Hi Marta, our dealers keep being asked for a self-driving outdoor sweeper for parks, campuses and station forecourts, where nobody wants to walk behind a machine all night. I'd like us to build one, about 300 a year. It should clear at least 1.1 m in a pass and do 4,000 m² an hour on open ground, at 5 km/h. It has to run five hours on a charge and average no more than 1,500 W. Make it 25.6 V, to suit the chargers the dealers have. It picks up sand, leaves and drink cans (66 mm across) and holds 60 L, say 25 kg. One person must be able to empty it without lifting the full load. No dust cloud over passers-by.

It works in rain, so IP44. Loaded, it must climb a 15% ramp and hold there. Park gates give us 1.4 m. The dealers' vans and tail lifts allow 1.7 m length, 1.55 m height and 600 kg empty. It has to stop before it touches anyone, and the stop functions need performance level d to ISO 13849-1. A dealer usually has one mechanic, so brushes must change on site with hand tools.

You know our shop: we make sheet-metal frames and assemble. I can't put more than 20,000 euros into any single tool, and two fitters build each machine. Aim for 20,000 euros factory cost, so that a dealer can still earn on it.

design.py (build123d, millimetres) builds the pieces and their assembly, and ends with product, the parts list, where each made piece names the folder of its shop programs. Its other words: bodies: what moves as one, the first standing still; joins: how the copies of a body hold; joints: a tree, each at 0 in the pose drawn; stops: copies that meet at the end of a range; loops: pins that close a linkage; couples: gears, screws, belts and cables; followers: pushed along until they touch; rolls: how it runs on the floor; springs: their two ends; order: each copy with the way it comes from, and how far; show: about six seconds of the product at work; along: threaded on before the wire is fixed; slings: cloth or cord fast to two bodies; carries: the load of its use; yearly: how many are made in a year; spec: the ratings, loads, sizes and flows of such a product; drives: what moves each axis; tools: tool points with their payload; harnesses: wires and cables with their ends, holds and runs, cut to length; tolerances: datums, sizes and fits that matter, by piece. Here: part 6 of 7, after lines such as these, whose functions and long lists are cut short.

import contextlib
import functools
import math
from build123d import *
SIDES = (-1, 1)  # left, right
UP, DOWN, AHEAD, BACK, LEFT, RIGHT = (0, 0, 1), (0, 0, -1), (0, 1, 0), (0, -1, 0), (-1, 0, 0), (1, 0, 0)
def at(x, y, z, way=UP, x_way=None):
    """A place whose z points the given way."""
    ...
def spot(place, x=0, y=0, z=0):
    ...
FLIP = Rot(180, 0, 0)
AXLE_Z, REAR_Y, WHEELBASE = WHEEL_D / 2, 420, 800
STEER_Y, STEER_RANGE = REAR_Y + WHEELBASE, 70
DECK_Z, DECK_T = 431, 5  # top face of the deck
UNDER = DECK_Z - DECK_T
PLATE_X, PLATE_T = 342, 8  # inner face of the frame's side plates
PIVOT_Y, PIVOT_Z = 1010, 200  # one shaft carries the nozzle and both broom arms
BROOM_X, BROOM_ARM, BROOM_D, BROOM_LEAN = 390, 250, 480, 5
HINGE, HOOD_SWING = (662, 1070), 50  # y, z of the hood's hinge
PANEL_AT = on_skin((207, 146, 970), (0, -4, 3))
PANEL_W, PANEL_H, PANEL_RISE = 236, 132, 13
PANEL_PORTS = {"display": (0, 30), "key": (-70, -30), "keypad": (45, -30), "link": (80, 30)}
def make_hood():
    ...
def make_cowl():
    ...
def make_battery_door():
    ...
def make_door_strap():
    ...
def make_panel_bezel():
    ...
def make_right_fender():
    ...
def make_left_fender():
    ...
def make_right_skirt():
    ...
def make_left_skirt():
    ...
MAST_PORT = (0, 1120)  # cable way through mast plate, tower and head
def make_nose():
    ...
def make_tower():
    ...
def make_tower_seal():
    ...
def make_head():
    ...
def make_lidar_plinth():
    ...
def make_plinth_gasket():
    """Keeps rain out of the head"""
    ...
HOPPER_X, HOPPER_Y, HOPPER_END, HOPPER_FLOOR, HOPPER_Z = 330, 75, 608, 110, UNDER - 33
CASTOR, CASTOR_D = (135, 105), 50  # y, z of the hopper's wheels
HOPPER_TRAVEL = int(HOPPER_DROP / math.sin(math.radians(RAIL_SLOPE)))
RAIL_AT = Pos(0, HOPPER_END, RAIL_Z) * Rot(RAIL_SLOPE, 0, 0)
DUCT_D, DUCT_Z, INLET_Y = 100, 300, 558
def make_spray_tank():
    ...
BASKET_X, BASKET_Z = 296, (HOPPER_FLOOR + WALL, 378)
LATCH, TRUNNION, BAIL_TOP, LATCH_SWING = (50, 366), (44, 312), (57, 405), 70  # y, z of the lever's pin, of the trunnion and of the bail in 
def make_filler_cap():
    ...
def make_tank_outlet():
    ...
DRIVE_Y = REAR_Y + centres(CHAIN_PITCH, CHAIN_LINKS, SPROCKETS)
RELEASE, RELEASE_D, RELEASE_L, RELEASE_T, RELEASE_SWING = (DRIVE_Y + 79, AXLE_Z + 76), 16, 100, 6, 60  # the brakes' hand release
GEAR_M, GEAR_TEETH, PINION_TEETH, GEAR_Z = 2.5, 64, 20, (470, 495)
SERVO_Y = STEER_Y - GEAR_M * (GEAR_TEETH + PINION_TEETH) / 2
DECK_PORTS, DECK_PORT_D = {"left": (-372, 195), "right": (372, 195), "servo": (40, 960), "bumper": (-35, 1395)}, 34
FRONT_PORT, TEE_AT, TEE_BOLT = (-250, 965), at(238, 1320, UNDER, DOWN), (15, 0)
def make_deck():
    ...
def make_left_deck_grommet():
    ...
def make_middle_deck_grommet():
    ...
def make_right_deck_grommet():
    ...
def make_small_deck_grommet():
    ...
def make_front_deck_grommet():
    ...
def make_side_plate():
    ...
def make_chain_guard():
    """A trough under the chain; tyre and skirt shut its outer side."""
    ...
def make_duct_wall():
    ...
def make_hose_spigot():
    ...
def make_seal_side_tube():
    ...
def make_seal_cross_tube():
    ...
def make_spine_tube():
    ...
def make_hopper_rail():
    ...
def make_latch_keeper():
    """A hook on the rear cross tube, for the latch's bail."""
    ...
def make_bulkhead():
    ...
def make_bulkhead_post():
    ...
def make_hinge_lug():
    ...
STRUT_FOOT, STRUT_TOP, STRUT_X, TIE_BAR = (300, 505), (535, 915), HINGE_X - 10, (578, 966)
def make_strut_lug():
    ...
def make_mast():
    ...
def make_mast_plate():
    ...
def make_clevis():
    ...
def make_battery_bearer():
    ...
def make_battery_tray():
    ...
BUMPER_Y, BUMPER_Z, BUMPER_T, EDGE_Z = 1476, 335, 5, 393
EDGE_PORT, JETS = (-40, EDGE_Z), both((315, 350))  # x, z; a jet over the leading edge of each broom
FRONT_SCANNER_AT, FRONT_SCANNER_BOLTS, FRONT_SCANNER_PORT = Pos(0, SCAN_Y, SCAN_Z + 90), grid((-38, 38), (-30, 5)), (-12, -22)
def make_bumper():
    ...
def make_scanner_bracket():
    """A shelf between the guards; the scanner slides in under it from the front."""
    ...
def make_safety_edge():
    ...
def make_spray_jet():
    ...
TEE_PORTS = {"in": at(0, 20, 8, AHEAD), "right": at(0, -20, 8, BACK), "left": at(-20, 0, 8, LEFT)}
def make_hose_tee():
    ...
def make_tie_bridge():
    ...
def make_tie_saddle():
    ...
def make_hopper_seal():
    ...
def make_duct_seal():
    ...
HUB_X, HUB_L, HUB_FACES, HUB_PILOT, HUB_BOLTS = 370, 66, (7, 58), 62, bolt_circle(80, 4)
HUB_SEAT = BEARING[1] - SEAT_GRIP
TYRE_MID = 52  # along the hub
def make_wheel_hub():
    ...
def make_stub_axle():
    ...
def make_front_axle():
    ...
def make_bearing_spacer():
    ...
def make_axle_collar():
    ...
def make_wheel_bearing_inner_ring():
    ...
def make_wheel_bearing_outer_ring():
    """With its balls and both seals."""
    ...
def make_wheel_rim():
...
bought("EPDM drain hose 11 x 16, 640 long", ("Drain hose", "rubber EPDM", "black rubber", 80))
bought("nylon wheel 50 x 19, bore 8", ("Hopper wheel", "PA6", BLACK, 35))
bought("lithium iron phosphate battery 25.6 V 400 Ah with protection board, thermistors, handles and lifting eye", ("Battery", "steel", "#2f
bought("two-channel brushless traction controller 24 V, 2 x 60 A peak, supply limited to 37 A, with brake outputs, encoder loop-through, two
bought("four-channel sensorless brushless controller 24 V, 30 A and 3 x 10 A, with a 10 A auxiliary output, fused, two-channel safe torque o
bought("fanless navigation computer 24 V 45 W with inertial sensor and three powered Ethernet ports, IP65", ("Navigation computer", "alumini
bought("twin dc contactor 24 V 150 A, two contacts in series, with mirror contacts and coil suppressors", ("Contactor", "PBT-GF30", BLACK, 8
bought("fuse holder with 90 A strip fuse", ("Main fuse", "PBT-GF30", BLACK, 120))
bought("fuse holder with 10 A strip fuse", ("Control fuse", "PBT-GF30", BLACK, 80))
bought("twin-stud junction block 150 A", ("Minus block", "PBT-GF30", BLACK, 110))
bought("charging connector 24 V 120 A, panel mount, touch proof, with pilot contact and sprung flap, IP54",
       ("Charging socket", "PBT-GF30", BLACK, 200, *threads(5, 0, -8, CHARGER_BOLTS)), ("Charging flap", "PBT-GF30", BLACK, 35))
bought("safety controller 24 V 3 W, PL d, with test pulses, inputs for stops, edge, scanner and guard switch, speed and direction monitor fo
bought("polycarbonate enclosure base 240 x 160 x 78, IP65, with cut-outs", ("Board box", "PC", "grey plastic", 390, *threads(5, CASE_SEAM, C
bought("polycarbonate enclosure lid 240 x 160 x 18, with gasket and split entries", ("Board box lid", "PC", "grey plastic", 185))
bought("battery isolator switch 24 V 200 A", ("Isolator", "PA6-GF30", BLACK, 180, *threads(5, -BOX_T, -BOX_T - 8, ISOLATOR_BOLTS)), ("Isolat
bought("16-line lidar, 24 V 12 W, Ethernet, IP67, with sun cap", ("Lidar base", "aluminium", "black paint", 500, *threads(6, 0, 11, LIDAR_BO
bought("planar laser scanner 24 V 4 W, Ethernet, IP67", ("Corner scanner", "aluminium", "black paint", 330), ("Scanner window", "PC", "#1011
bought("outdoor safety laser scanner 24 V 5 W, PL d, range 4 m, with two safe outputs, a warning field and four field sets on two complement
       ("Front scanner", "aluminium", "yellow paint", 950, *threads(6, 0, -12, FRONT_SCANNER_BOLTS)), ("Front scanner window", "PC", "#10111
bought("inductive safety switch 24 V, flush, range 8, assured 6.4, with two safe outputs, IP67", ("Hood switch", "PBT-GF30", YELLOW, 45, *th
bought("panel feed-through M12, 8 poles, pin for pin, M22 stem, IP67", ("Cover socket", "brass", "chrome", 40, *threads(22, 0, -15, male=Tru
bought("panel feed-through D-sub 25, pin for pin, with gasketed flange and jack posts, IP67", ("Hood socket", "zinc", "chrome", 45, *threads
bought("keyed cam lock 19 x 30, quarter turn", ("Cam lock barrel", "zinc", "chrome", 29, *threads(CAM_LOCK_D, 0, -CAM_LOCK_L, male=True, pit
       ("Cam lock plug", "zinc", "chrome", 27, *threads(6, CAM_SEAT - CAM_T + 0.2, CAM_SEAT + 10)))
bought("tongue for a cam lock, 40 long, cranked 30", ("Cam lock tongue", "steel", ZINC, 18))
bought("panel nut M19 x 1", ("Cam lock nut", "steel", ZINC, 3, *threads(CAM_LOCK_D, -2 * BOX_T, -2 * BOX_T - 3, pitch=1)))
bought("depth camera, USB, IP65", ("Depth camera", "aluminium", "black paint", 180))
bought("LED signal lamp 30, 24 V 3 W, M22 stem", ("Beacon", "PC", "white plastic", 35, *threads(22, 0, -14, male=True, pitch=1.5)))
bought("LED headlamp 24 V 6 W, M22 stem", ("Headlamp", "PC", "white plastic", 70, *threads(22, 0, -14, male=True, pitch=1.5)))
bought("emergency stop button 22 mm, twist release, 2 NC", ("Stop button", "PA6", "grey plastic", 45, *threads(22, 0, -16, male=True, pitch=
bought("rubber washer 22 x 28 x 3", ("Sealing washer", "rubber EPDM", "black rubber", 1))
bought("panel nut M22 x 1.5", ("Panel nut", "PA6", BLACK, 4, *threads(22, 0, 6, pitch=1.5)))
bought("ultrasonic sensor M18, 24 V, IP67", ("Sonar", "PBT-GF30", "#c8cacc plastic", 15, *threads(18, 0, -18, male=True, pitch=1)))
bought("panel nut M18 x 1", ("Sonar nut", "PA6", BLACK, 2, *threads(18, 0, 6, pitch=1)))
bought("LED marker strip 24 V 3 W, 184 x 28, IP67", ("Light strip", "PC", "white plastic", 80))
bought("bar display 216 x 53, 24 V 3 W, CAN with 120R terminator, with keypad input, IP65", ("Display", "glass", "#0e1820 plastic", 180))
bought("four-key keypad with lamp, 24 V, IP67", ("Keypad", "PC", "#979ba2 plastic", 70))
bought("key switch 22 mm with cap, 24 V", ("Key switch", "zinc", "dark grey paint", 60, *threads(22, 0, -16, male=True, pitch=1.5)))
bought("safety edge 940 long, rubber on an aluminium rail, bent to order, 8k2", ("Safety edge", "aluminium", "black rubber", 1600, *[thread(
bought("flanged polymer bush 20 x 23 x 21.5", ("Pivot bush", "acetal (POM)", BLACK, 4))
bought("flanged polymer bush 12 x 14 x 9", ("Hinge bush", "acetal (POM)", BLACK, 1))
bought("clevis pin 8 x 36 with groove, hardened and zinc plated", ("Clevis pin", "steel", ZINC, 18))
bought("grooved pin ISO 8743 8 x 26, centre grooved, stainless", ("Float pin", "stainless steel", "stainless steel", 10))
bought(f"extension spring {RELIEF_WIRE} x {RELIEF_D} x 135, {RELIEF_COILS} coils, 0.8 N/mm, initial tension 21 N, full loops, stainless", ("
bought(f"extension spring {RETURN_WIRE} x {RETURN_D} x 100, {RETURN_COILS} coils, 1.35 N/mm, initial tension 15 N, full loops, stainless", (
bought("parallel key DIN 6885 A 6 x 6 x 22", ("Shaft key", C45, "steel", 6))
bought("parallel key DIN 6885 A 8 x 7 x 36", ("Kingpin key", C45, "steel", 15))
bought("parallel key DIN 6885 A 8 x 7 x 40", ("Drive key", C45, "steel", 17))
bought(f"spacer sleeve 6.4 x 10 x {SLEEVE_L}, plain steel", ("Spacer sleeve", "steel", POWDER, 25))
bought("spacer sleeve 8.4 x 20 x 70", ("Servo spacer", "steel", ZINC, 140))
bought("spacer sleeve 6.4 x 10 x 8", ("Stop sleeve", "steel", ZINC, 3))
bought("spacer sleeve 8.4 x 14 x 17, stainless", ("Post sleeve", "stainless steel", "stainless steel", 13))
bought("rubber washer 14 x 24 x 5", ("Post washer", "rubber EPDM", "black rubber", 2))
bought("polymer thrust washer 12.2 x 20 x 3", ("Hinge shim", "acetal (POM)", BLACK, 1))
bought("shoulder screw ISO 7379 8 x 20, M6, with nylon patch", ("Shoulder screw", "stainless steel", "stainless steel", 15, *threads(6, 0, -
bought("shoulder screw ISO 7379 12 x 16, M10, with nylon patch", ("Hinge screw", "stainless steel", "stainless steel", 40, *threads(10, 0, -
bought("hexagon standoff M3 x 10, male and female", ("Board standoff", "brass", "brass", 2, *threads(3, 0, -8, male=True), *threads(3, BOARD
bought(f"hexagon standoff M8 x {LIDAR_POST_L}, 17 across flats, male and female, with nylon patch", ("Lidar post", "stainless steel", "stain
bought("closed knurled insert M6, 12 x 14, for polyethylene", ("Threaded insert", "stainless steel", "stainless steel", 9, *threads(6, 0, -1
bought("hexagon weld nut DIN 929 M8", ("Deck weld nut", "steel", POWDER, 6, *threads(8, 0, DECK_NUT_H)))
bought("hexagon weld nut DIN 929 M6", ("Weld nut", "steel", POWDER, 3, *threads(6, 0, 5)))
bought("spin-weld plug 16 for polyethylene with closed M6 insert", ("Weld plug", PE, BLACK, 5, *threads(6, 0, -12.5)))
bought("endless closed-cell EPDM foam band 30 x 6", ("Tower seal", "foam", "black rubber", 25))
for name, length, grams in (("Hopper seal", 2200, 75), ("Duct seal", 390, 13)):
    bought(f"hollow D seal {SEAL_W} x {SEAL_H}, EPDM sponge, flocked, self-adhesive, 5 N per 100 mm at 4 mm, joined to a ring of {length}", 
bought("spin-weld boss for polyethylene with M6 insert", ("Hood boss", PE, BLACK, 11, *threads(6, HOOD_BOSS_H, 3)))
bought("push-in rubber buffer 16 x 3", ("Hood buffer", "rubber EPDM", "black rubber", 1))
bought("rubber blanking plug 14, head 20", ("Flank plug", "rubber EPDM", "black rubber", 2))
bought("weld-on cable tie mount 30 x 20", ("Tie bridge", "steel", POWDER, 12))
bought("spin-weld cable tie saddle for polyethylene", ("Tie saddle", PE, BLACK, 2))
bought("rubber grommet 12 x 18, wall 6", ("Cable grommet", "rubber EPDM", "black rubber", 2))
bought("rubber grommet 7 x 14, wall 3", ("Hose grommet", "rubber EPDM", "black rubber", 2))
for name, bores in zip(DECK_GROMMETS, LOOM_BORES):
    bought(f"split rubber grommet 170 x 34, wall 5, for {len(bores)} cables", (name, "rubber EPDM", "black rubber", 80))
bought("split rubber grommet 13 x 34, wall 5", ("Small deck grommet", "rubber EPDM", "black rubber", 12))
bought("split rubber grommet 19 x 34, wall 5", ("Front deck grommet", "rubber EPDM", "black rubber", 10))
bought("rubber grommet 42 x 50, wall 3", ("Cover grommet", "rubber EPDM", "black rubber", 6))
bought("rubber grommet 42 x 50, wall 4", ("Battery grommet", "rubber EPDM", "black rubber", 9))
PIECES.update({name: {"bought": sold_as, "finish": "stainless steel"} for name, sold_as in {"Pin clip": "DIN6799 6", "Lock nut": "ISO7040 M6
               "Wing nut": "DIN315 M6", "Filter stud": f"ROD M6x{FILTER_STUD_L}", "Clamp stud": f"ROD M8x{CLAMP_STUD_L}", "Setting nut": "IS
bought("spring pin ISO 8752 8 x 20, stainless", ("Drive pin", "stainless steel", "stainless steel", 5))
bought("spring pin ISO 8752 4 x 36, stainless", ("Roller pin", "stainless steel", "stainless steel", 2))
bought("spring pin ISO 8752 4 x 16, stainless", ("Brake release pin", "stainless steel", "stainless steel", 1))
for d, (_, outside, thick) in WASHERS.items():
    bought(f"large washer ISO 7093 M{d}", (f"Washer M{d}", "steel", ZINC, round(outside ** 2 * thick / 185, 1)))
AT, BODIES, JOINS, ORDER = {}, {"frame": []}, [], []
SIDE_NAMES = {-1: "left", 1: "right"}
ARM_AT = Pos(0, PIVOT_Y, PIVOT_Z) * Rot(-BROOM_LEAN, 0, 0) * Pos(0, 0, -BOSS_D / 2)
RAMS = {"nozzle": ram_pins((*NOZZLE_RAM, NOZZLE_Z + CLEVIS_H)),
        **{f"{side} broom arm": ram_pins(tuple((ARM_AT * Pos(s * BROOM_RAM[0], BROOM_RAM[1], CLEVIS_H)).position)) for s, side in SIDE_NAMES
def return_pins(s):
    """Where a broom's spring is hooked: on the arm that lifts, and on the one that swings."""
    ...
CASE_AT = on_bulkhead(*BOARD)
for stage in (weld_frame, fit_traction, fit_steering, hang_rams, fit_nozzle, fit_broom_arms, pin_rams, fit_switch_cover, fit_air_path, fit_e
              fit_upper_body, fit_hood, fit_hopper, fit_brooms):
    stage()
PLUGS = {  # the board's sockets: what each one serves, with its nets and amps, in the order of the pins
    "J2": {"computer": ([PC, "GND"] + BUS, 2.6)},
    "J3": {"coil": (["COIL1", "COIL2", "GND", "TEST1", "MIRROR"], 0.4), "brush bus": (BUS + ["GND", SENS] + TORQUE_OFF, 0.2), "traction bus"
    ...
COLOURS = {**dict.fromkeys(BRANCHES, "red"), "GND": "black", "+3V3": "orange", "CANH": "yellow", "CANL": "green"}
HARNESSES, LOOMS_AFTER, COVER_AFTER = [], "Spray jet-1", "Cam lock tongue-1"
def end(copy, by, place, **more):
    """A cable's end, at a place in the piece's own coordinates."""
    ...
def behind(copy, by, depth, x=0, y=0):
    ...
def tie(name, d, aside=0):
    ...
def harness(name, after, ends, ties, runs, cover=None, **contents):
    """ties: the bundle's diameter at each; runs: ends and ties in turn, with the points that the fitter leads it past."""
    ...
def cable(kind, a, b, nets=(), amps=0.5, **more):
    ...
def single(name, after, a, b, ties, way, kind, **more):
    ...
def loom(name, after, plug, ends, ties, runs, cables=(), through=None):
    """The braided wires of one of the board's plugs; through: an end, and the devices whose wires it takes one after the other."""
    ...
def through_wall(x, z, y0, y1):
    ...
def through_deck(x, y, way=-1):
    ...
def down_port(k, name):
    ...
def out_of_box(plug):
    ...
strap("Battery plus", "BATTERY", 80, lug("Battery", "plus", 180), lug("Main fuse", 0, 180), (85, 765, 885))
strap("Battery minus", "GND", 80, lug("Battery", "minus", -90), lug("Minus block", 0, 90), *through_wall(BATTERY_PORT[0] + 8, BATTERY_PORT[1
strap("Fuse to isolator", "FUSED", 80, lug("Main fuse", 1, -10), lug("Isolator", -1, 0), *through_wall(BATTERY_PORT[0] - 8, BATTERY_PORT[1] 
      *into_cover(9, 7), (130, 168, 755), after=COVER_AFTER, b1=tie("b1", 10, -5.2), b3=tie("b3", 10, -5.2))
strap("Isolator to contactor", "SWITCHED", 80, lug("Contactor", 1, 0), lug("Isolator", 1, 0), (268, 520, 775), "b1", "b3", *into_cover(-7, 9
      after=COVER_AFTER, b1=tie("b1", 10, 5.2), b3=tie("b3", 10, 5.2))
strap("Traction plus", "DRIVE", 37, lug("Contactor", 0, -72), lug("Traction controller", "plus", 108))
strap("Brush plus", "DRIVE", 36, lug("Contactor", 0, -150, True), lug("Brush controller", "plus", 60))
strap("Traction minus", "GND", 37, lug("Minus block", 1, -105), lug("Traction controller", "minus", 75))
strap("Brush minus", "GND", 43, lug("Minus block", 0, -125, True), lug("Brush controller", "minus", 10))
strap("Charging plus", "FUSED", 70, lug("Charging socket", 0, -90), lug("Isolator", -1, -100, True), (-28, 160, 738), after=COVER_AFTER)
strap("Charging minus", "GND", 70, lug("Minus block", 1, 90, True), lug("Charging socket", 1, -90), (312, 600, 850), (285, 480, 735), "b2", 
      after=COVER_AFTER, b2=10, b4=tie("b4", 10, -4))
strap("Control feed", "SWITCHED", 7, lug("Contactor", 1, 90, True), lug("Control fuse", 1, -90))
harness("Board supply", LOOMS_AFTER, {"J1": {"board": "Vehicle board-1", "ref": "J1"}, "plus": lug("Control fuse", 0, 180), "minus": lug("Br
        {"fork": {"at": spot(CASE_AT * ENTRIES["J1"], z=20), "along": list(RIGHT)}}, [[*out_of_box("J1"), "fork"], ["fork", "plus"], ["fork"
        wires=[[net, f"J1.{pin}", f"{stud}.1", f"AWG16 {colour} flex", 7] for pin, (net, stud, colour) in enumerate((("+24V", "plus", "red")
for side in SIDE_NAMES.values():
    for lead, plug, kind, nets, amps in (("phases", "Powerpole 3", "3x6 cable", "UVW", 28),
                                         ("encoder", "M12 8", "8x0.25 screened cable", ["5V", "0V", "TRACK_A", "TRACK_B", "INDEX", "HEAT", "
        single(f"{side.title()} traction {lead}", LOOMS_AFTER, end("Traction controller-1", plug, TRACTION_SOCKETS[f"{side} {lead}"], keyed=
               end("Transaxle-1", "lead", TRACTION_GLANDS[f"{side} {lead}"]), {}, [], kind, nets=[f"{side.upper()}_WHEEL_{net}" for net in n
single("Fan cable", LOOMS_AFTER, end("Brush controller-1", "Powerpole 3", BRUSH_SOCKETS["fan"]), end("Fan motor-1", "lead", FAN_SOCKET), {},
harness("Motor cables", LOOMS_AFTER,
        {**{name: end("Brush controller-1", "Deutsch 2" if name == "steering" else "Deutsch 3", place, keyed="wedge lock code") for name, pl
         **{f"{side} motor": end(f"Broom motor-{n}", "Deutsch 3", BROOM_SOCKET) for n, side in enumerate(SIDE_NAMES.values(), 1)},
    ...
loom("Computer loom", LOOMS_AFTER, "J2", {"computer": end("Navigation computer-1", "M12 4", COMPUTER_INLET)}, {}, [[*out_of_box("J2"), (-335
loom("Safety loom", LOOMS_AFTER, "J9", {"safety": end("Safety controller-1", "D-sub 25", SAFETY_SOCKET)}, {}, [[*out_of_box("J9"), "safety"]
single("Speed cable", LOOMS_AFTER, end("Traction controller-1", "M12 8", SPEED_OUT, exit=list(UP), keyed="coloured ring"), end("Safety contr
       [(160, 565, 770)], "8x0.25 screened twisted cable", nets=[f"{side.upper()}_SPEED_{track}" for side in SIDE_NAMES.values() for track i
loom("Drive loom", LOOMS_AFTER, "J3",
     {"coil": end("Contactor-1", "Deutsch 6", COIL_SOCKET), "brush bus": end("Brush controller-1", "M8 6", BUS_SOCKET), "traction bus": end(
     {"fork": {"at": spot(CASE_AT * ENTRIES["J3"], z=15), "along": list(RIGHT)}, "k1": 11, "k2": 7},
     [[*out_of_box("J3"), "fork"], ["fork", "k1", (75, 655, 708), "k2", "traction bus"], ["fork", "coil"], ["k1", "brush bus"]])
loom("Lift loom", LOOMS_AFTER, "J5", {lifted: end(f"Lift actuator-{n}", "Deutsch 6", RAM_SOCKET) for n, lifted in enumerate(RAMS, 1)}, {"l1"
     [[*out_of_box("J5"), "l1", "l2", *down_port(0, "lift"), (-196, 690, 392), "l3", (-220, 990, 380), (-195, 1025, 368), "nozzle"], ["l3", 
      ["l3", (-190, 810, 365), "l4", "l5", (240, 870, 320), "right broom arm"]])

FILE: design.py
loom("Front loom", LOOMS_AFTER, "J6",
     {"servo": end("Steering servo-1", "M8 3", SERVO_SOCKETS["bus"]), "beacon": behind("Beacon-1", "Superseal 2", 16), "edge": end("Safety edge-1", "M8 3", at(EDGE_PORT[0], BUMPER_Y, EDGE_PORT[1], BACK)),
      "scanner": end("Front scanner-1", "M12 12", Pos(*FRONT_SCANNER_PORT, 10)),
      "left lamp": behind("Headlamp-1", "Superseal 2", 16), "right lamp": behind("Headlamp-2", "Superseal 2", 16), "lidar": behind("Lidar base-1", "M12 8", 10), "camera": behind("Depth camera-1", "USB-C", 0),
      "lidar port": end("Navigation computer-1", "M12 8", COMPUTER_SOCKETS["lidar"]), "camera port": end("Navigation computer-1", "USB-C", COMPUTER_SOCKETS["camera"])},
     {"f1": 10, "f2": 14, "f3": 14, "f4": 14, "f5": 12, "f6": 10, "f7": 8, "f8": 4, "fork": {"at": [*DECK_PORTS["bumper"], UNDER - 10], "along": list(DOWN)}},
     [[*out_of_box("J6"), "f1", "f2", *down_port(0, "front"), (-244, 700, 380), "f3", (-250, 920, 380), *through_deck(*FRONT_PORT, 1), (-238, 1010, 474), "f4", (-165, 1170, 500), (-75, 1045, 555), "f5", "f6"],
      ["lidar port", "f2"], ["camera port", "f2"], ["f5", (-45, 1080, 835), "servo"], ["f6", (-40, 1150, 1050), "camera"],
      ["f6", (-4, MAST_PORT[1] + 3, 1120), (-2, MAST_PORT[1] + 4, 1165), (0, 1180, 1205), "lidar"], ["f6", (0, MAST_PORT[1] - 6, 1120), (2, MAST_PORT[1] - 6, 1162), (0, 1090, 1182), "beacon"],
      ["f4", "f7", "left lamp"], ["f7", "f8", "right lamp"], ["f7", (-60, 1375, 460), (*DECK_PORTS["bumper"], DECK_Z + 5), "fork"], ["fork", "edge"], ["fork", "scanner"]],
     [cable("Cat6", "lidar port", "lidar", d=6), cable("USB cable", "camera port", "camera", d=4.5)])
COVER_DEVICES = ["hood switch", "pilot"]
loom("Rear loom", "@right skirt", "J7",
     {"shaker": end("Filter shaker-1", "M8 3", SHAKER_SOCKET, fitted_in_place=True), "pump": end("Spray pump-1", "Superseal 2", PUMP_PORTS["motor"]),
      "left sonar": behind("Sonar-1", "M8 3", 20), "right sonar": behind("Sonar-2", "M8 3", 20),
      "cover": end("Cover socket-1", "M12 8", at(0, 0, COVER_SOCKET_ENDS[1], UP, AHEAD), exit=list(AHEAD))},
     {"r1": 9, "r2": 9, "r6": 4, "r4": tie("r4", 8, -5), "r5": tie("r5", 7, -5), "b5": 6, "b6": 6,
      **{f"{side} {n}": tie(f"{side} {n}", 5, -5 * s) for s, side in SIDE_NAMES.items() for n in (1, 2)}},
     [[*out_of_box("J7"), "r1", "r2", (-110, 610, 455), "r4", "r5", (350, 520, 447), "right 1", "right 2", (366, 215, 456), *through_deck(369, 195), "right sonar"],
      ["r2", (-160, 612, 475), "r6", (-385, 608, 510), "left 1", (-380, 400, 542), "left 2", (-366, 215, 456), *through_deck(-369, 195), "left sonar"],
      ["r4", (100, 510, 590), *through_wall(*SHAKER_PORT, 425, 385), "shaker"], ["r4", (130, 500, 680), (185, 455, 730), "pump"],
      ["r5", (280, 490, 490), "b5", "b6", "cover"]], through={"cover": COVER_DEVICES})
COVER_WIRES = [(net, f"{device}.{pin}", PLUGS["J7"][device][1]) for device in COVER_DEVICES for pin, net in enumerate(PLUGS["J7"][device][0], 1)]
harness("Cover lead", COVER_AFTER,
        {"socket": behind("Cover socket-1", "M12 8", -COVER_SOCKET_ENDS[0]), "hood switch": end("Hood switch-1", "M8 4", HOOD_SWITCH_SOCKET), "pilot": end("Charging socket-1", "M8 3", PILOT_SOCKET)},
        {"fork": {"at": spot(COVER_SOCKET_AT, z=-90), "along": list(LEFT)}},
        [["socket", "fork"], ["fork", (150, 130, 700), (182, 124, 750), "hood switch"], ["fork", (-50, 128, 690), "pilot"]], "braid",
        wires=[[net, f"socket.{pin}", far, f"AWG22 {COLOURS.get(net, 'white')} flex", amps] for pin, (net, far, amps) in enumerate(COVER_WIRES, 1)])
for n, (s, side) in enumerate(SIDE_NAMES.items(), 1):
    crossing = {"r3": tie("r3", 5), "r4": tie("r4", 5, 5), "r5": tie("r5", 5, 5)} if s > 0 else {}
    ties = {**crossing, **{f"{side} {k}": tie(f"{side} {k}", 5, 5 * s) for k in (1, 2)}}
    single(f"{side.title()} scanner cable", "@right skirt", end("Navigation computer-1", "M12 4", COMPUTER_SOCKETS[f"{side} scanner"], keyed="coloured ring"), end(f"Corner scanner-{n}", "M8 4", SCANNER_SOCKET),
           ties, [*crossing, f"{side} 1", (s * 380, 395, 490 - 45 * s), f"{side} 2", (s * 375, 225, 458), *through_deck(s * 375, 195), (s * 382, 160, 398)], "Cat6", d=5)
HOOD_SIDES = list(zip((1, 2), SIDES, SIDE_NAMES.values()))
loom("Hood lead", LOOMS_AFTER, "J4", {"socket": end("Hood socket-1", "D-sub 25", Pos(0, 0, HOOD_SOCKET_ENDS[0]) * FLIP, mates="Hood loom.J4")}, {}, [["J4", spot(CASE_AT, -45, 0, 70), "socket"]], through={"socket": PLUGS["J4"]})
loom("Hood loom", "Light strip-2", "J4",
     {"J4": end("Hood socket-1", "D-sub 25", Pos(0, 0, HOOD_SOCKET_ENDS[1]), mates="Hood lead.socket", after="@hood"),
      "key": behind("Key switch-1", "M8 3", 22), "display": behind("Display-1", "M8 4", 7 - PANEL_RISE, *PANEL_PORTS["display"]),
      **{f"{side} stop": behind(f"Stop button-{n}", "M8 4", 40) for n, _, side in HOOD_SIDES}, **{f"{side} strip": behind(f"Light strip-{n}", "Superseal 2", 18) for n, _, side in HOOD_SIDES},
      **{f"{side} sonar": behind(f"Sonar-{n + 2}", "M8 3", 20) for n, _, side in HOOD_SIDES}},
     {"roof": 11, "left roof": 7, "right roof": 10, "left eave": 5, "right eave": 5, "left flank": 5, "right flank": 5},
     [["J4", (-110, 610, 1030), (20, 580, 1052), "roof"], *[["right roof", spot(PANEL_AT, PANEL_PORTS[name][0], PANEL_PORTS[name][1] + 15, -65), name] for name in ("display", "key")],
      *[run for _, s, side in HOOD_SIDES for run in (["roof", f"{side} roof", (s * 280, 250, 965), f"{side} stop"], [f"{side} roof", (s * 290, 330, 1020), f"{side} eave", (s * 450, 230, 900), f"{side} flank", f"{side} strip"],
                                                     [f"{side} flank", (s * 400, 120, 590), f"{side} sonar"])]])
single("Keypad lead", "Light strip-2", behind("Keypad-1", "M8 6", 7 - PANEL_RISE, *PANEL_PORTS["keypad"]), behind("Display-1", "M8 6", 7 - PANEL_RISE, *PANEL_PORTS["link"]), {},
       [spot(PANEL_AT, 62, 0, -62)], "6x0.25 cable", nets=["PAD_COMMON", "PAD1", "PAD2", "PAD3", "PAD4", "PAD_LAMP"], amps=0.02)
HOSE = {"kind": "PU hose 6x4", "d": 6, "amps": 0}
single("Suction hose", COVER_AFTER, end("Tank outlet-1", "fitting", at(0, 0, 16)), end("Spray pump-1", "fitting", PUMP_PORTS["in"]), {"w0": 6},
       [(BOX_X - 25, *HOSE_PORT), (BOX_X + 12, *HOSE_PORT), (BOX_X + 32, 195, HOSE_PORT[1]), (BOX_X + 13, 265, HOSE_PORT[1]), "w0", (255, 450, 472)], **HOSE)
single("Spray hose", LOOMS_AFTER, end("Spray pump-1", "fitting", PUMP_PORTS["out"]), end("Hose tee-1", "fitting", TEE_PORTS["in"]), {"w1": 6, "w2": 6},
       [(125, 480, 550), (160, 610, 500), *down_port(2, "hose"), (170, 690, 392), "w1", "w2"], **HOSE)
single("Right jet hose", LOOMS_AFTER, end("Hose tee-1", "fitting", TEE_PORTS["right"]), behind("Spray jet-1", "fitting", 14), {}, [], **HOSE)
single("Left jet hose", LOOMS_AFTER, end("Hose tee-1", "fitting", TEE_PORTS["left"]), behind("Spray jet-2", "fitting", 14), {"w3": 6, "w4": 6}, ["w3", "w4", (-280, 1375, 360)], **HOSE)


# ================================================================ motion
def joint(name, kind, on, moves, place, axis, span=None, **more):
    return {"name": name, "type": kind, "on": on, "moves": moves, "at": list(place), "axis": list(Vector(axis).normalized()), **({"range": list(span)} if span else {}), **more}


def drive(name, case, output, rated, peak, speed, **more):
    return {"joint": name, "by": [case, output], "rated": rated, "peak": peak, "speed": speed, **more}

JOINTS = [
    joint("steering", "hinge", "frame", "fork", (0, STEER_Y, DECK_Z), UP, (-STEER_RANGE, STEER_RANGE)),
    joint("steering pinion", "hinge", "frame", "pinion", (0, SERVO_Y, SERVO_Z), UP),
    joint("front wheel", "hinge", "fork", "front wheel", (0, STEER_Y, AXLE_Z), LEFT),
    joint("nozzle lift", "hinge", "frame", "nozzle", (0, PIVOT_Y, PIVOT_Z), LEFT, NOZZLE_SWING),
    joint("roller", "hinge", "nozzle", "roller", (0, *ROLLER), RIGHT),
    joint("roller motor", "hinge", "nozzle", "roller motor", (NOZZLE_X, *ROLLER_MOTOR), RIGHT),
    joint("fan", "hinge", "frame", "impeller", spot(FAN_AT), AHEAD),
    joint("hood", "hinge", "frame", "hood", (0, *HINGE), LEFT, (0, HOOD_SWING), holds_by=["Gas spring tube-1", "Gas spring rod-1"], after={"hood lock": LOCK_TURN}),
    joint("hood lock", "hinge", "frame", "hood lock", spot(LOCK_AT), BACK, (0, LOCK_TURN), holds_by=["Cam lock barrel-1", "Cam lock plug-1"]),
    joint("brake release", "hinge", "frame", "brake release", (0, *RELEASE), LEFT, (0, RELEASE_SWING), holds_by=["Transaxle-1", "Brake release shaft-1"]),
    joint("hopper", "slide", "frame", "hopper", spot(RAIL_AT), -Plane(RAIL_AT).y_dir, (0, HOPPER_TRAVEL), comes_out=True, after={"latch": LATCH_SWING}, holds_by="hand"),  # unlatched, it is let down its rails by the handle
    joint("latch", "hinge", "hopper", "latch lever", (0, *LATCH), LEFT, (0, LATCH_SWING), holds_by=["Latch base-1", "Latch lever-1"]),
    joint("latch bail", "hinge", "latch lever", "latch bail", (0, *TRUNNION), RIGHT, (0, 45))]
DRIVES = [
    drive("steering", "Steering servo-1", "Steering servo shaft-1", 70, 140, 45),
    drive("roller", "Roller motor-1", "Roller motor shaft-1", 0.7, 1.8, 1300 * 6),
    drive("fan", "Fan motor-1", "Fan motor shaft-1", 1.3, 3, 4000 * 6)]  # about 1.9 kPa and 0.17 m3/s: 23 m/s in the hose
COUPLES = [
    {"follows": "steering pinion", "drive": "steering", "ratio": -GEAR_TEETH / PINION_TEETH, "between": ["Steering pinion-1", "Steering gear-1"]},
    {"follows": "roller motor", "drive": "roller", "between": ["Motor pulley-1", "Roller pulley-1"], "belt": "Roller belt-1"}]
LOOPS, FOLLOWERS = [], [{"joint": "latch bail", "between": ["Latch bail-1", "Latch base-1"], "toward": -1}]
STOPS = [{"joint": "hood", "at": HOOD_SWING, "between": ["Gas spring tube-1", "Gas spring rod-1"]},
         {"joint": "hood", "at": 0, "between": ["Hood-1", "Hood buffer-1"]},
         {"joint": "hopper", "at": 0, "between": ["Hopper-1", "Duct seal-1"]},
         *[{"joint": "latch", "at": end, "between": ["Latch lever-1", "Latch base-1"]} for end in (0, LATCH_SWING)]]
SPRINGS = [{"copy": "Relief spring-1", "from": ["frame", list(RELIEF_PINS[0])], "to": ["nozzle", list(RELIEF_PINS[1])]}]
for n, (s, side) in enumerate(SIDE_NAMES.items(), 1):
    foot, top = (s * STRUT_X, *STRUT_FOOT), (s * STRUT_X, *STRUT_TOP)
    JOINTS += [
        joint(f"{side} wheel", "hinge", "frame", f"{side} wheel", (s * (HUB_X + TYRE_MID), REAR_Y, AXLE_Z), LEFT),
        joint(f"{side} half shaft", "hinge", "frame", f"{side} half shaft", (s * PLATE_X, DRIVE_Y, AXLE_Z), LEFT),
        joint(f"{side} broom lift", "hinge", "frame", f"{side} broom arm", (s * BOSS_X, PIVOT_Y, PIVOT_Z), RIGHT, BROOM_SWING),
        joint(f"{side} broom swing", "hinge", f"{side} broom arm", f"{side} swing arm", (ARM_AT * Pos(s * KNEE[0], KNEE[1], KNEE_L / 2)).position, Plane(ARM_AT).z_dir * s, (0, KNEE_SWING)),
        joint(f"{side} broom", "hinge", f"{side} swing arm", f"{side} broom", (ARM_AT * Pos(s * BROOM_X, BROOM_ARM)).position, Plane(ARM_AT).z_dir * s),
        joint(f"{side} strut", "hinge", "frame", f"{side} strut rod", foot, RIGHT),
        joint(f"{side} strut stroke", "slide", f"{side} strut rod", f"{side} strut tube", top, Vector(top) - Vector(foot), (0, STRUT_TRAVEL)),
        joint(f"{side} hopper wheel", "hinge", "hopper", f"{side} hopper wheel", (s * (HOPPER_X - 10), *CASTOR), RIGHT)]
    STOPS += [{"joint": f"{side} broom swing", "at": end, "between": [f"Swing arm-{n}", f"Cap screw M8x10, thread lock-{n}"]} for end in (0, KNEE_SWING)]
    anchor, tail = (spot(pin, z=RETURN_Z) for pin in return_pins(s))
    SPRINGS.append({"copy": f"Return spring-{n}", "from": [f"{side} broom arm", anchor], "to": [f"{side} swing arm", tail]})
    LOOPS.append({"between": [f"{side} strut tube", "hood"], "at": list(top), "axis": list(RIGHT)})
    COUPLES.append({"follows": f"{side} half shaft", "drive": f"{side} wheel", "between": [f"Drive sprocket-{n}", f"Wheel sprocket-{n}"], "belt": f"Chain-{n}"})
    DRIVES += [drive(f"{side} wheel", "Transaxle-1", f"Half shaft-{n}", 74, 150, 530, brake=True),  # 5 km/h through 34:1; it climbs 15% loaded, and one brake alone holds it there
               drive(f"{side} broom", f"Broom motor-{n}", f"Broom motor shaft-{n}", 9, 18, 100 * 6)]
for n, (lifted, (top, foot)) in enumerate(RAMS.items(), 1):
    JOINTS += [joint(f"{lifted} actuator", "hinge", "frame", f"{lifted} actuator", top, RIGHT),
               joint(f"{lifted} stroke", "slide", f"{lifted} actuator", f"{lifted} rod", foot, Vector(top) - Vector(foot), (RAM_LIFT - RAM_STROKE, RAM_LIFT)),
               joint(f"{lifted} float", "slide", f"{lifted} rod", f"{lifted} sleeve", foot, Vector(top) - Vector(foot), (0, FLOAT))]
    LOOPS.append({"between": [f"{lifted} sleeve", lifted], "at": list(foot), "axis": list(RIGHT)})
    FOLLOWERS.append({"joint": f"{lifted} float", "between": [f"Float sleeve-{n}", f"Float pin-{n}"], "toward": -1})
    DRIVES.append(drive(f"{lifted} stroke", f"Lift actuator-{n}", f"Lift actuator rod-{n}", 1500, 1800, 8, brake=True))

RAISED, LOWERED = ({f"{lifted} stroke": travel for lifted in RAMS} for travel in (RAM_LIFT, 0))


def sweeping(turns):
    return {"left broom": 360 * turns, "right broom": 360 * turns, "roller": 1080 * turns, "fan": 1440 * turns}


product = {
    "name": "Autonomous outdoor sweeper robot",
    "yearly": 300,
    "pieces": PIECES, "bodies": BODIES, "joins": JOINS, "joints": JOINTS, "loops": LOOPS, "followers": FOLLOWERS, "couples": COUPLES, "drives": DRIVES, "order": ORDER, "harnesses": HARNESSES,
    "stops": STOPS, "springs": SPRINGS, "slings": [["Litter hose-1", "frame", "nozzle"]],
    "rolls": {"along": list(AHEAD), "wheels": [["left wheel", "Tyre-1"], ["right wheel", "Tyre-2"], ["front wheel", "Tyre-3"]]},
    "tolerances": {"Wheel hub": {"features": [{"at": [HUB_SEAT / 2, 0, z], "size": "JS7"} for z in (8, HUB_L - 8)]},
                   "Kingpin": {"features": [{"at": [0, KING_D / 2, z], "size": "js5"} for z in (KING_SEATS[0] + 8, KING_SEATS[1] - 8)]},
                   "Steering housing": {"features": [{"at": [HOUSING_SEAT / 2, 0, z], "size": "JS7"} for z in (KING_SEATS[0] + 8, KING_SEATS[1] - 8)]}},
    "tools": [{"on": "Bag basket-1", "at": [0, 380, BASKET_Z[0] + 1.5], "payload_kg": 25}],  # 60 L of litter
    "carries": [{"on": ["Hopper-1"], "newtons": 250}, {"on": ["Spray tank-1"], "newtons": 100}],
    "show": [{"light": True, "seconds": 0.3},
             {"move": {"roll": 700, **sweeping(2)}, "seconds": 2, "steady": True},
             {"move": {"steering": 55, **sweeping(3)}, "seconds": 0.8},
             {"move": {"steering": -55, **sweeping(4)}, "seconds": 1},
             {"move": {"steering": 0, **RAISED}, "seconds": 0.8},
             {"move": {"latch": LATCH_SWING, "hood lock": LOCK_TURN}, "seconds": 0.3},
             {"move": {"hopper": HOPPER_TRAVEL, "hood": HOOD_SWING}, "seconds": 1.2},
             {"move": {"hopper": 0, "hood": 0}, "seconds": 1},
             {"move": {"latch": 0, "hood lock": 0, **LOWERED}, "seconds": 0.6}],
    "spec": {"size": [None, 1530, 1400], "grams": 500000, "volts": 25.6, "watts": 1500, "run_hours": 5, "ip": 44, "use": "vehicle, outdoor",
             "flows": [{"of": "air", "bar": 0.01, "in": [0, THROAT_Y + 5, 85], "out": [0, INLET_Y - 10, DUCT_Z], "bore": 70},  # nozzle to bag, clear for a can
                       {"of": "air", "bar": 0.01, "in": [FAN[0], BOX_END - 20, FAN[1]], "out": [EXHAUST_X - 60, sum(EXHAUST_Y) / 2, EXHAUST[3][1]], "bore": 20}]},  # filter to diffuser
}


def copies(name, piece):
    return [place * piece for place in AT[name]]


if __name__ == "__main__":
    assembly = Compound(children=[
        AT["Deck"][0] * make_deck(),  # Deck-1
        *copies("Seal cross tube", make_seal_cross_tube()),  # Seal cross tube
        AT["Latch keeper"][0] * make_latch_keeper(),  # Latch keeper-1
        *copies("Seal side tube", make_seal_side_tube()),  # Seal side tube
        AT["Duct wall"][0] * make_duct_wall(),  # Duct wall-1
        *copies("Hose spigot", make_hose_spigot()),  # Hose spigot
        *copies("Clevis", make_clevis()),  # Clevis
        *copies("Spine tube", make_spine_tube()),  # Spine tube
        *copies("Side plate", make_side_plate()),  # Side plate
        *copies("Hopper rail", make_hopper_rail()),  # Hopper rail
        *copies("Stub axle", make_stub_axle()),  # Stub axle
        AT["Bumper"][0] * make_bumper(),  # Bumper-1
        AT["Scanner bracket"][0] * make_scanner_bracket(),  # Scanner bracket-1
        AT["Bulkhead"][0] * make_bulkhead(),  # Bulkhead-1
        *copies("Bulkhead post", make_bulkhead_post()),  # Bulkhead post
        *copies("Hinge lug", make_hinge_lug()),  # Hinge lug
        *copies("Strut lug", make_strut_lug()),  # Strut lug
        *copies("Battery bearer", make_battery_bearer()),  # Battery bearer
        AT["Battery tray"][0] * make_battery_tray(),  # Battery tray-1
        AT["Filter box"][0] * make_filter_box(),  # Filter box-1
        AT["Filter shelf"][0] * make_filter_shelf(),  # Filter shelf-1
        AT["Filter box front"][0] * make_filter_box_front(),  # Filter box front-1
        AT["Filter box rim"][0] * make_filter_box_rim(),  # Filter box rim-1
        *copies("Exhaust duct end", make_exhaust_duct_end()),  # Exhaust duct end
        AT["Exhaust duct wall"][0] * make_exhaust_duct_wall(),  # Exhaust duct wall-1

        AT["Exhaust duct"][0] * make_exhaust_duct(),  # Exhaust duct-1
        AT["Mast"][0] * make_mast(),  # Mast-1
        AT["Mast plate"][0] * make_mast_plate(),  # Mast plate-1
        *copies("Tie bridge", make_tie_bridge()),  # Tie bridge
        *copies("Hose cuff", make_hose_cuff()),  # Hose cuff
        *copies("Hose clip", make_hose_clip()),  # Hose clip
        AT["Hopper seal"][0] * make_hopper_seal(),  # Hopper seal-1
        AT["Duct seal"][0] * make_duct_seal(),  # Duct seal-1
        AT["Transaxle"][0] * make_transaxle(),  # Transaxle-1
        *copies("Half shaft", make_half_shaft()),  # Half shaft
        *copies("Washer M10", make_washer(10)),  # Washer M10
        *copies("Cap screw M10x25, thread lock", make_cap_screw(10, 25)),  # Cap screw M10x25, thread lock
        *copies("Drive key", make_drive_key()),  # Drive key
        *copies("Drive sprocket", make_drive_sprocket()),  # Drive sprocket
        *copies("Cap screw M10x20, thread lock", make_cap_screw(10, 20)),  # Cap screw M10x20, thread lock
        *copies("Wheel hub", make_wheel_hub()),  # Wheel hub
        *copies("Wheel bearing inner ring", make_wheel_bearing_inner_ring()),  # Wheel bearing inner ring
        *copies("Wheel bearing outer ring", make_wheel_bearing_outer_ring()),  # Wheel bearing outer ring
        *copies("Bearing spacer", make_bearing_spacer()),  # Bearing spacer
        *copies("Wheel sprocket", make_wheel_sprocket()),  # Wheel sprocket
        *copies("Chain", make_chain()),  # Chain
        *copies("Chain guard", make_chain_guard()),  # Chain guard
        *copies("Cap screw M6x12, thread lock", make_cap_screw(6, 12)),  # Cap screw M6x12, thread lock
        *copies("Wheel rim", make_wheel_rim()),  # Wheel rim
        *copies("Tyre", make_tyre()),  # Tyre
        AT["Steering housing"][0] * make_steering_housing(),  # Steering housing-1
        *copies("Kingpin bearing outer ring", make_kingpin_bearing_outer_ring()),  # Kingpin bearing outer ring
        *copies("Kingpin bearing inner ring", make_kingpin_bearing_inner_ring()),  # Kingpin bearing inner ring
        *copies("Kingpin seal", make_kingpin_seal()),  # Kingpin seal
        *copies("Cap screw M8x20, thread lock", make_cap_screw(8, 20)),  # Cap screw M8x20, thread lock
        AT["Fork crown"][0] * make_fork_crown(),  # Fork crown-1
        AT["Kingpin"][0] * make_kingpin(),  # Kingpin-1
        *copies("Fork leg", make_fork_leg()),  # Fork leg
        AT["Front axle"][0] * make_front_axle(),  # Front axle-1
        AT["Axle collar"][0] * make_axle_collar(),  # Axle collar-1
        *copies("Cap screw M10x30, thread lock", make_cap_screw(10, 30)),  # Cap screw M10x30, thread lock
        AT["Kingpin key"][0] * make_kingpin_key(),  # Kingpin key-1
        AT["Steering gear"][0] * make_steering_gear(),  # Steering gear-1
        AT["Kingpin shim"][0] * make_kingpin_shim(),  # Kingpin shim-1
        AT["Kingpin washer"][0] * make_kingpin_washer(),  # Kingpin washer-1
        *copies("Servo spacer", make_servo_spacer()),  # Servo spacer
        AT["Servo plate"][0] * make_servo_plate(),  # Servo plate-1
        AT["Steering servo"][0] * make_steering_servo(),  # Steering servo-1
        AT["Steering servo shaft"][0] * make_steering_servo_shaft(),  # Steering servo shaft-1
        *copies("Cap screw M8x16, thread lock", make_cap_screw(8, 16)),  # Cap screw M8x16, thread lock
        *copies("Shaft key", make_shaft_key()),  # Shaft key
        AT["Steering pinion"][0] * make_steering_pinion(),  # Steering pinion-1
        *copies("Washer M8", make_washer(8)),  # Washer M8
        *copies("Cap screw M8x90, thread lock", make_cap_screw(8, 90)),  # Cap screw M8x90, thread lock
        *copies("Lift actuator", make_lift_actuator()),  # Lift actuator
        *copies("Lift actuator rod", make_lift_actuator_rod()),  # Lift actuator rod
        *copies("Float sleeve", make_float_sleeve()),  # Float sleeve
        *copies("Float pin", make_float_pin()),  # Float pin
        *copies("Clevis pin", make_clevis_pin()),  # Clevis pin
        *copies("Pin clip", make_pin_clip()),  # Pin clip
        AT["Nozzle housing"][0] * make_nozzle_housing(),  # Nozzle housing-1
        AT["Left nozzle cheek"][0] * make_left_nozzle_cheek(),  # Left nozzle cheek-1
        AT["Right nozzle cheek"][0] * make_right_nozzle_cheek(),  # Right nozzle cheek-1
        AT["Nozzle pivot tube"][0] * make_nozzle_pivot_tube(),  # Nozzle pivot tube-1
        *copies("Pivot bush", make_pivot_bush()),  # Pivot bush
        AT["Roller shaft"][0] * make_roller_shaft(),  # Roller shaft-1
        AT["Roller pin"][0] * make_roller_pin(),  # Roller pin-1
        AT["Roller brush"][0] * make_roller_brush(),  # Roller brush-1
        AT["Roller end plate"][0] * make_roller_end_plate(),  # Roller end plate-1
        *copies("Roller bearing housing", make_roller_bearing_housing()),  # Roller bearing housing
        *copies("Roller bearing insert", make_roller_bearing_insert()),  # Roller bearing insert
        *copies("Set screw M4x5, thread lock", make_set_screw(4, 5)),  # Set screw M4x5, thread lock
        AT["Roller motor"][0] * make_roller_motor(),  # Roller motor-1
        AT["Roller motor shaft"][0] * make_roller_motor_shaft(),  # Roller motor shaft-1
        *copies("Cap screw M5x16, thread lock", make_cap_screw(5, 16)),  # Cap screw M5x16, thread lock
        AT["Roller pulley"][0] * make_roller_pulley(),  # Roller pulley-1
        AT["Motor pulley"][0] * make_motor_pulley(),  # Motor pulley-1
        AT["Roller belt"][0] * make_roller_belt(),  # Roller belt-1
        AT["Belt guard"][0] * make_belt_guard(),  # Belt guard-1
        AT["Belt guard lid"][0] * make_belt_guard_lid(),  # Belt guard lid-1
        AT["Belt guard floor"][0] * make_belt_guard_floor(),  # Belt guard floor-1
        *copies("Spacer sleeve", make_spacer_sleeve()),  # Spacer sleeve
        *copies("Washer M6", make_washer(6)),  # Washer M6
        *copies("Cap screw M6x80, thread lock", make_cap_screw(6, 80)),  # Cap screw M6x80, thread lock
        AT["Nozzle flap"][0] * make_nozzle_flap(),  # Nozzle flap-1
        *copies("Flap strip", make_flap_strip()),  # Flap strip
        *copies("Cap screw M5x12, thread lock", make_cap_screw(5, 12)),  # Cap screw M5x12, thread lock
        AT["Litter flap"][0] * make_litter_flap(),  # Litter flap-1
        *copies("Broom arm", make_broom_arm()),  # Broom arm
        *copies("Broom pivot tube", make_broom_pivot_tube()),  # Broom pivot tube
        *copies("Broom motor", make_broom_motor()),  # Broom motor
        *copies("Broom motor shaft", make_broom_motor_shaft()),  # Broom motor shaft
        *copies("Cap screw M6x16, thread lock", make_cap_screw(6, 16)),  # Cap screw M6x16, thread lock
        *copies("Broom hub", make_broom_hub()),  # Broom hub
        *copies("Drive pin", make_drive_pin()),  # Drive pin
        AT["Pivot shaft"][0] * make_pivot_shaft(),  # Pivot shaft-1
        AT["Switch cover"][0] * make_switch_cover(),  # Switch cover-1
        AT["Lock plate"][0] * make_lock_plate(),  # Lock plate-1
        AT["Spray tank"][0] * make_spray_tank(),  # Spray tank-1
        *copies("Threaded insert", make_threaded_insert()),  # Threaded insert
        AT["Tank outlet"][0] * make_tank_outlet(),  # Tank outlet-1
        AT["Filler cap"][0] * make_filler_cap(),  # Filler cap-1
        *copies("Button screw M6x16, nylon patch", make_button_screw(6, 16)),  # Button screw M6x16, nylon patch
        AT["Hose grommet"][0] * make_hose_grommet(),  # Hose grommet-1
        AT["Cover grommet"][0] * make_cover_grommet(),  # Cover grommet-1
        AT["Isolator"][0] * make_isolator(),  # Isolator-1
        *copies("Cap screw M5x10, thread lock", make_cap_screw(5, 10)),  # Cap screw M5x10, thread lock
        AT["Isolator lever"][0] * make_isolator_lever(),  # Isolator lever-1
        AT["Charging socket"][0] * make_charging_socket(),  # Charging socket-1
        AT["Charging flap"][0] * make_charging_flap(),  # Charging flap-1
        AT["Hood switch"][0] * make_hood_switch(),  # Hood switch-1
        AT["Cam lock barrel"][0] * make_cam_lock_barrel(),  # Cam lock barrel-1
        AT["Cam lock plug"][0] * make_cam_lock_plug(),  # Cam lock plug-1
        AT["Cam lock nut"][0] * make_cam_lock_nut(),  # Cam lock nut-1
        AT["Cam lock tongue"][0] * make_cam_lock_tongue(),  # Cam lock tongue-1
        *copies("Button screw M6x10, nylon patch", make_button_screw(6, 10)),  # Button screw M6x10, nylon patch
        *copies("Lock nut", make_lock_nut()),  # Lock nut
        AT["Litter hose"][0] * make_litter_hose(),  # Litter hose-1
        AT["Cable grommet"][0] * make_cable_grommet(),  # Cable grommet-1
        AT["Spray pump"][0] * make_spray_pump(),  # Spray pump-1
        *copies("Filter stud", make_filter_stud()),  # Filter stud
        AT["Panel filter"][0] * make_panel_filter(),  # Panel filter-1
        AT["Shaker plate"][0] * make_shaker_plate(),  # Shaker plate-1
        AT["Filter shaker"][0] * make_filter_shaker(),  # Filter shaker-1
        *copies("Shaker nut", make_shaker_nut()),  # Shaker nut
        *copies("Shaker mount plate", make_shaker_mount_plate()),  # Shaker mount plate
        *copies("Shaker mount rubber", make_shaker_mount_rubber()),  # Shaker mount rubber
        *copies("Button screw M6x8, nylon patch", make_button_screw(6, 8)),  # Button screw M6x8, nylon patch
        *copies("Filter clamp", make_filter_clamp()),  # Filter clamp
        *copies("Wing nut", make_wing_nut()),  # Wing nut
        AT["Exhaust gasket"][0] * make_exhaust_gasket(),  # Exhaust gasket-1
        AT["Fan plate"][0] * make_fan_plate(),  # Fan plate-1
        AT["Fan scroll"][0] * make_fan_scroll(),  # Fan scroll-1
        AT["Fan motor"][0] * make_fan_motor(),  # Fan motor-1
        AT["Fan motor shaft"][0] * make_fan_motor_shaft(),  # Fan motor shaft-1
        AT["Impeller hub"][0] * make_impeller_hub(),  # Impeller hub-1
        AT["Impeller disc"][0] * make_impeller_disc(),  # Impeller disc-1
        *copies("Impeller vane", make_impeller_vane()),  # Impeller vane
        AT["Impeller shroud"][0] * make_impeller_shroud(),  # Impeller shroud-1
        AT["Battery grommet"][0] * make_battery_grommet(),  # Battery grommet-1
        AT["Traction controller"][0] * make_traction_controller(),  # Traction controller-1
        AT["Brush controller"][0] * make_brush_controller(),  # Brush controller-1
        AT["Contactor"][0] * make_contactor(),  # Contactor-1
        AT["Control fuse"][0] * make_control_fuse(),  # Control fuse-1
        AT["Minus block"][0] * make_minus_block(),  # Minus block-1
        AT["Safety controller"][0] * make_safety_controller(),  # Safety controller-1
        AT["Navigation computer"][0] * make_navigation_computer(),  # Navigation computer-1
        AT["Main fuse"][0] * make_main_fuse(),  # Main fuse-1
        *copies("Cap screw M5x8, thread lock", make_cap_screw(5, 8)),  # Cap screw M5x8, thread lock
        AT["Board box"][0] * make_board_box(),  # Board box-1
        *copies("Board standoff", make_board_standoff()),  # Board standoff
        AT["Vehicle board"][0] * make_vehicle_board(),  # Vehicle board-1
        *copies("Cap screw M3x6, thread lock", make_cap_screw(3, 6)),  # Cap screw M3x6, thread lock
        AT["Battery mat"][0] * make_battery_mat(),  # Battery mat-1
        AT["Battery"][0] * make_battery(),  # Battery-1
        *copies("Battery clamp", make_battery_clamp()),  # Battery clamp
        *copies("Clamp pad", make_clamp_pad()),  # Clamp pad
        AT["Safety edge"][0] * make_safety_edge(),  # Safety edge-1
        AT["Front scanner"][0] * make_front_scanner(),  # Front scanner-1
        AT["Front scanner window"][0] * make_front_scanner_window(),  # Front scanner window-1
        AT["Hose tee"][0] * make_hose_tee(),  # Hose tee-1
        *copies("Spray jet", make_spray_jet()),  # Spray jet
        AT["Left fender"][0] * make_left_fender(),  # Left fender-1
        *copies("Hood buffer", make_hood_buffer()),  # Hood buffer
        *copies("Corner scanner", make_corner_scanner()),  # Corner scanner
        *copies("Scanner window", make_scanner_window()),  # Scanner window
        *copies("Scanner cap", make_scanner_cap()),  # Scanner cap
        *copies("Button screw M6x20, nylon patch", make_button_screw(6, 20)),  # Button screw M6x20, nylon patch
        AT["Left skirt"][0] * make_left_skirt(),  # Left skirt-1
        *copies("Sonar", make_sonar()),  # Sonar
        *copies("Sonar nut", make_sonar_nut()),  # Sonar nut
        AT["Right fender"][0] * make_right_fender(),  # Right fender-1
        AT["Right skirt"][0] * make_right_skirt(),  # Right skirt-1
        AT["Left deck grommet"][0] * make_left_deck_grommet(),  # Left deck grommet-1
        AT["Middle deck grommet"][0] * make_middle_deck_grommet(),  # Middle deck grommet-1
        AT["Right deck grommet"][0] * make_right_deck_grommet(),  # Right deck grommet-1
        AT["Front deck grommet"][0] * make_front_deck_grommet(),  # Front deck grommet-1
        *copies("Small deck grommet", make_small_deck_grommet()),  # Small deck grommet
        AT["Lid gasket"][0] * make_lid_gasket(),  # Lid gasket-1
        AT["Filter lid"][0] * make_filter_lid(),  # Filter lid-1
        *copies("Button screw M6x12, nylon patch", make_button_screw(6, 12)),  # Button screw M6x12, nylon patch
        AT["Board box lid"][0] * make_board_box_lid(),  # Board box lid-1
        *copies("Button screw M5x30, nylon patch", make_button_screw(5, 30)),  # Button screw M5x30, nylon patch
        AT["Cowl"][0] * make_cowl(),  # Cowl-1
        *copies("Weld plug", make_weld_plug()),  # Weld plug
        AT["Battery door"][0] * make_battery_door(),  # Battery door-1
        AT["Door strap"][0] * make_door_strap(),  # Door strap-1
        AT["Rain gutter"][0] * make_rain_gutter(),  # Rain gutter-1
        AT["Nose"][0] * make_nose(),  # Nose-1
        AT["Tower seal"][0] * make_tower_seal(),  # Tower seal-1
        *copies("Headlamp", make_headlamp()),  # Headlamp
        *copies("Panel nut", make_panel_nut()),  # Panel nut
        AT["Tower"][0] * make_tower(),  # Tower-1
        AT["Depth camera"][0] * make_depth_camera(),  # Depth camera-1
        *copies("Cap screw M6x20, thread lock", make_cap_screw(6, 20)),  # Cap screw M6x20, thread lock
        AT["Head"][0] * make_head(),  # Head-1
        *copies("Lidar post", make_lidar_post()),  # Lidar post
        AT["Lidar plinth"][0] * make_lidar_plinth(),  # Lidar plinth-1
        AT["Plinth gasket"][0] * make_plinth_gasket(),  # Plinth gasket-1
        AT["Beacon"][0] * make_beacon(),  # Beacon-1
        AT["Lidar base"][0] * make_lidar_base(),  # Lidar base-1
        AT["Lidar window"][0] * make_lidar_window(),  # Lidar window-1
        AT["Lidar cap"][0] * make_lidar_cap(),  # Lidar cap-1
        *copies("Button screw M8x20, nylon patch", make_button_screw(8, 20)),  # Button screw M8x20, nylon patch
        *copies("Gas spring rod", make_gas_spring_rod()),  # Gas spring rod
        *copies("Gas spring tube", make_gas_spring_tube()),  # Gas spring tube
        *copies("Shoulder screw", make_shoulder_screw()),  # Shoulder screw
        AT["Hood"][0] * make_hood(),  # Hood-1
        *copies("Tie saddle", make_tie_saddle()),  # Tie saddle
        AT["Panel bezel"][0] * make_panel_bezel(),  # Panel bezel-1
        AT["Key switch"][0] * make_key_switch(),  # Key switch-1
        *copies("Tapping screw 4.8x16", make_tapping_screw(4.8, 16)),  # Tapping screw 4.8x16
        AT["Display"][0] * make_display(),  # Display-1
        AT["Keypad"][0] * make_keypad(),  # Keypad-1
        *copies("Stop button", make_stop_button()),  # Stop button
        *copies("Stop button head", make_stop_button_head()),  # Stop button head
        *copies("Sealing washer", make_sealing_washer()),  # Sealing washer
        *copies("Light strip", make_light_strip()),  # Light strip
        *copies("Hood boss", make_hood_boss()),  # Hood boss
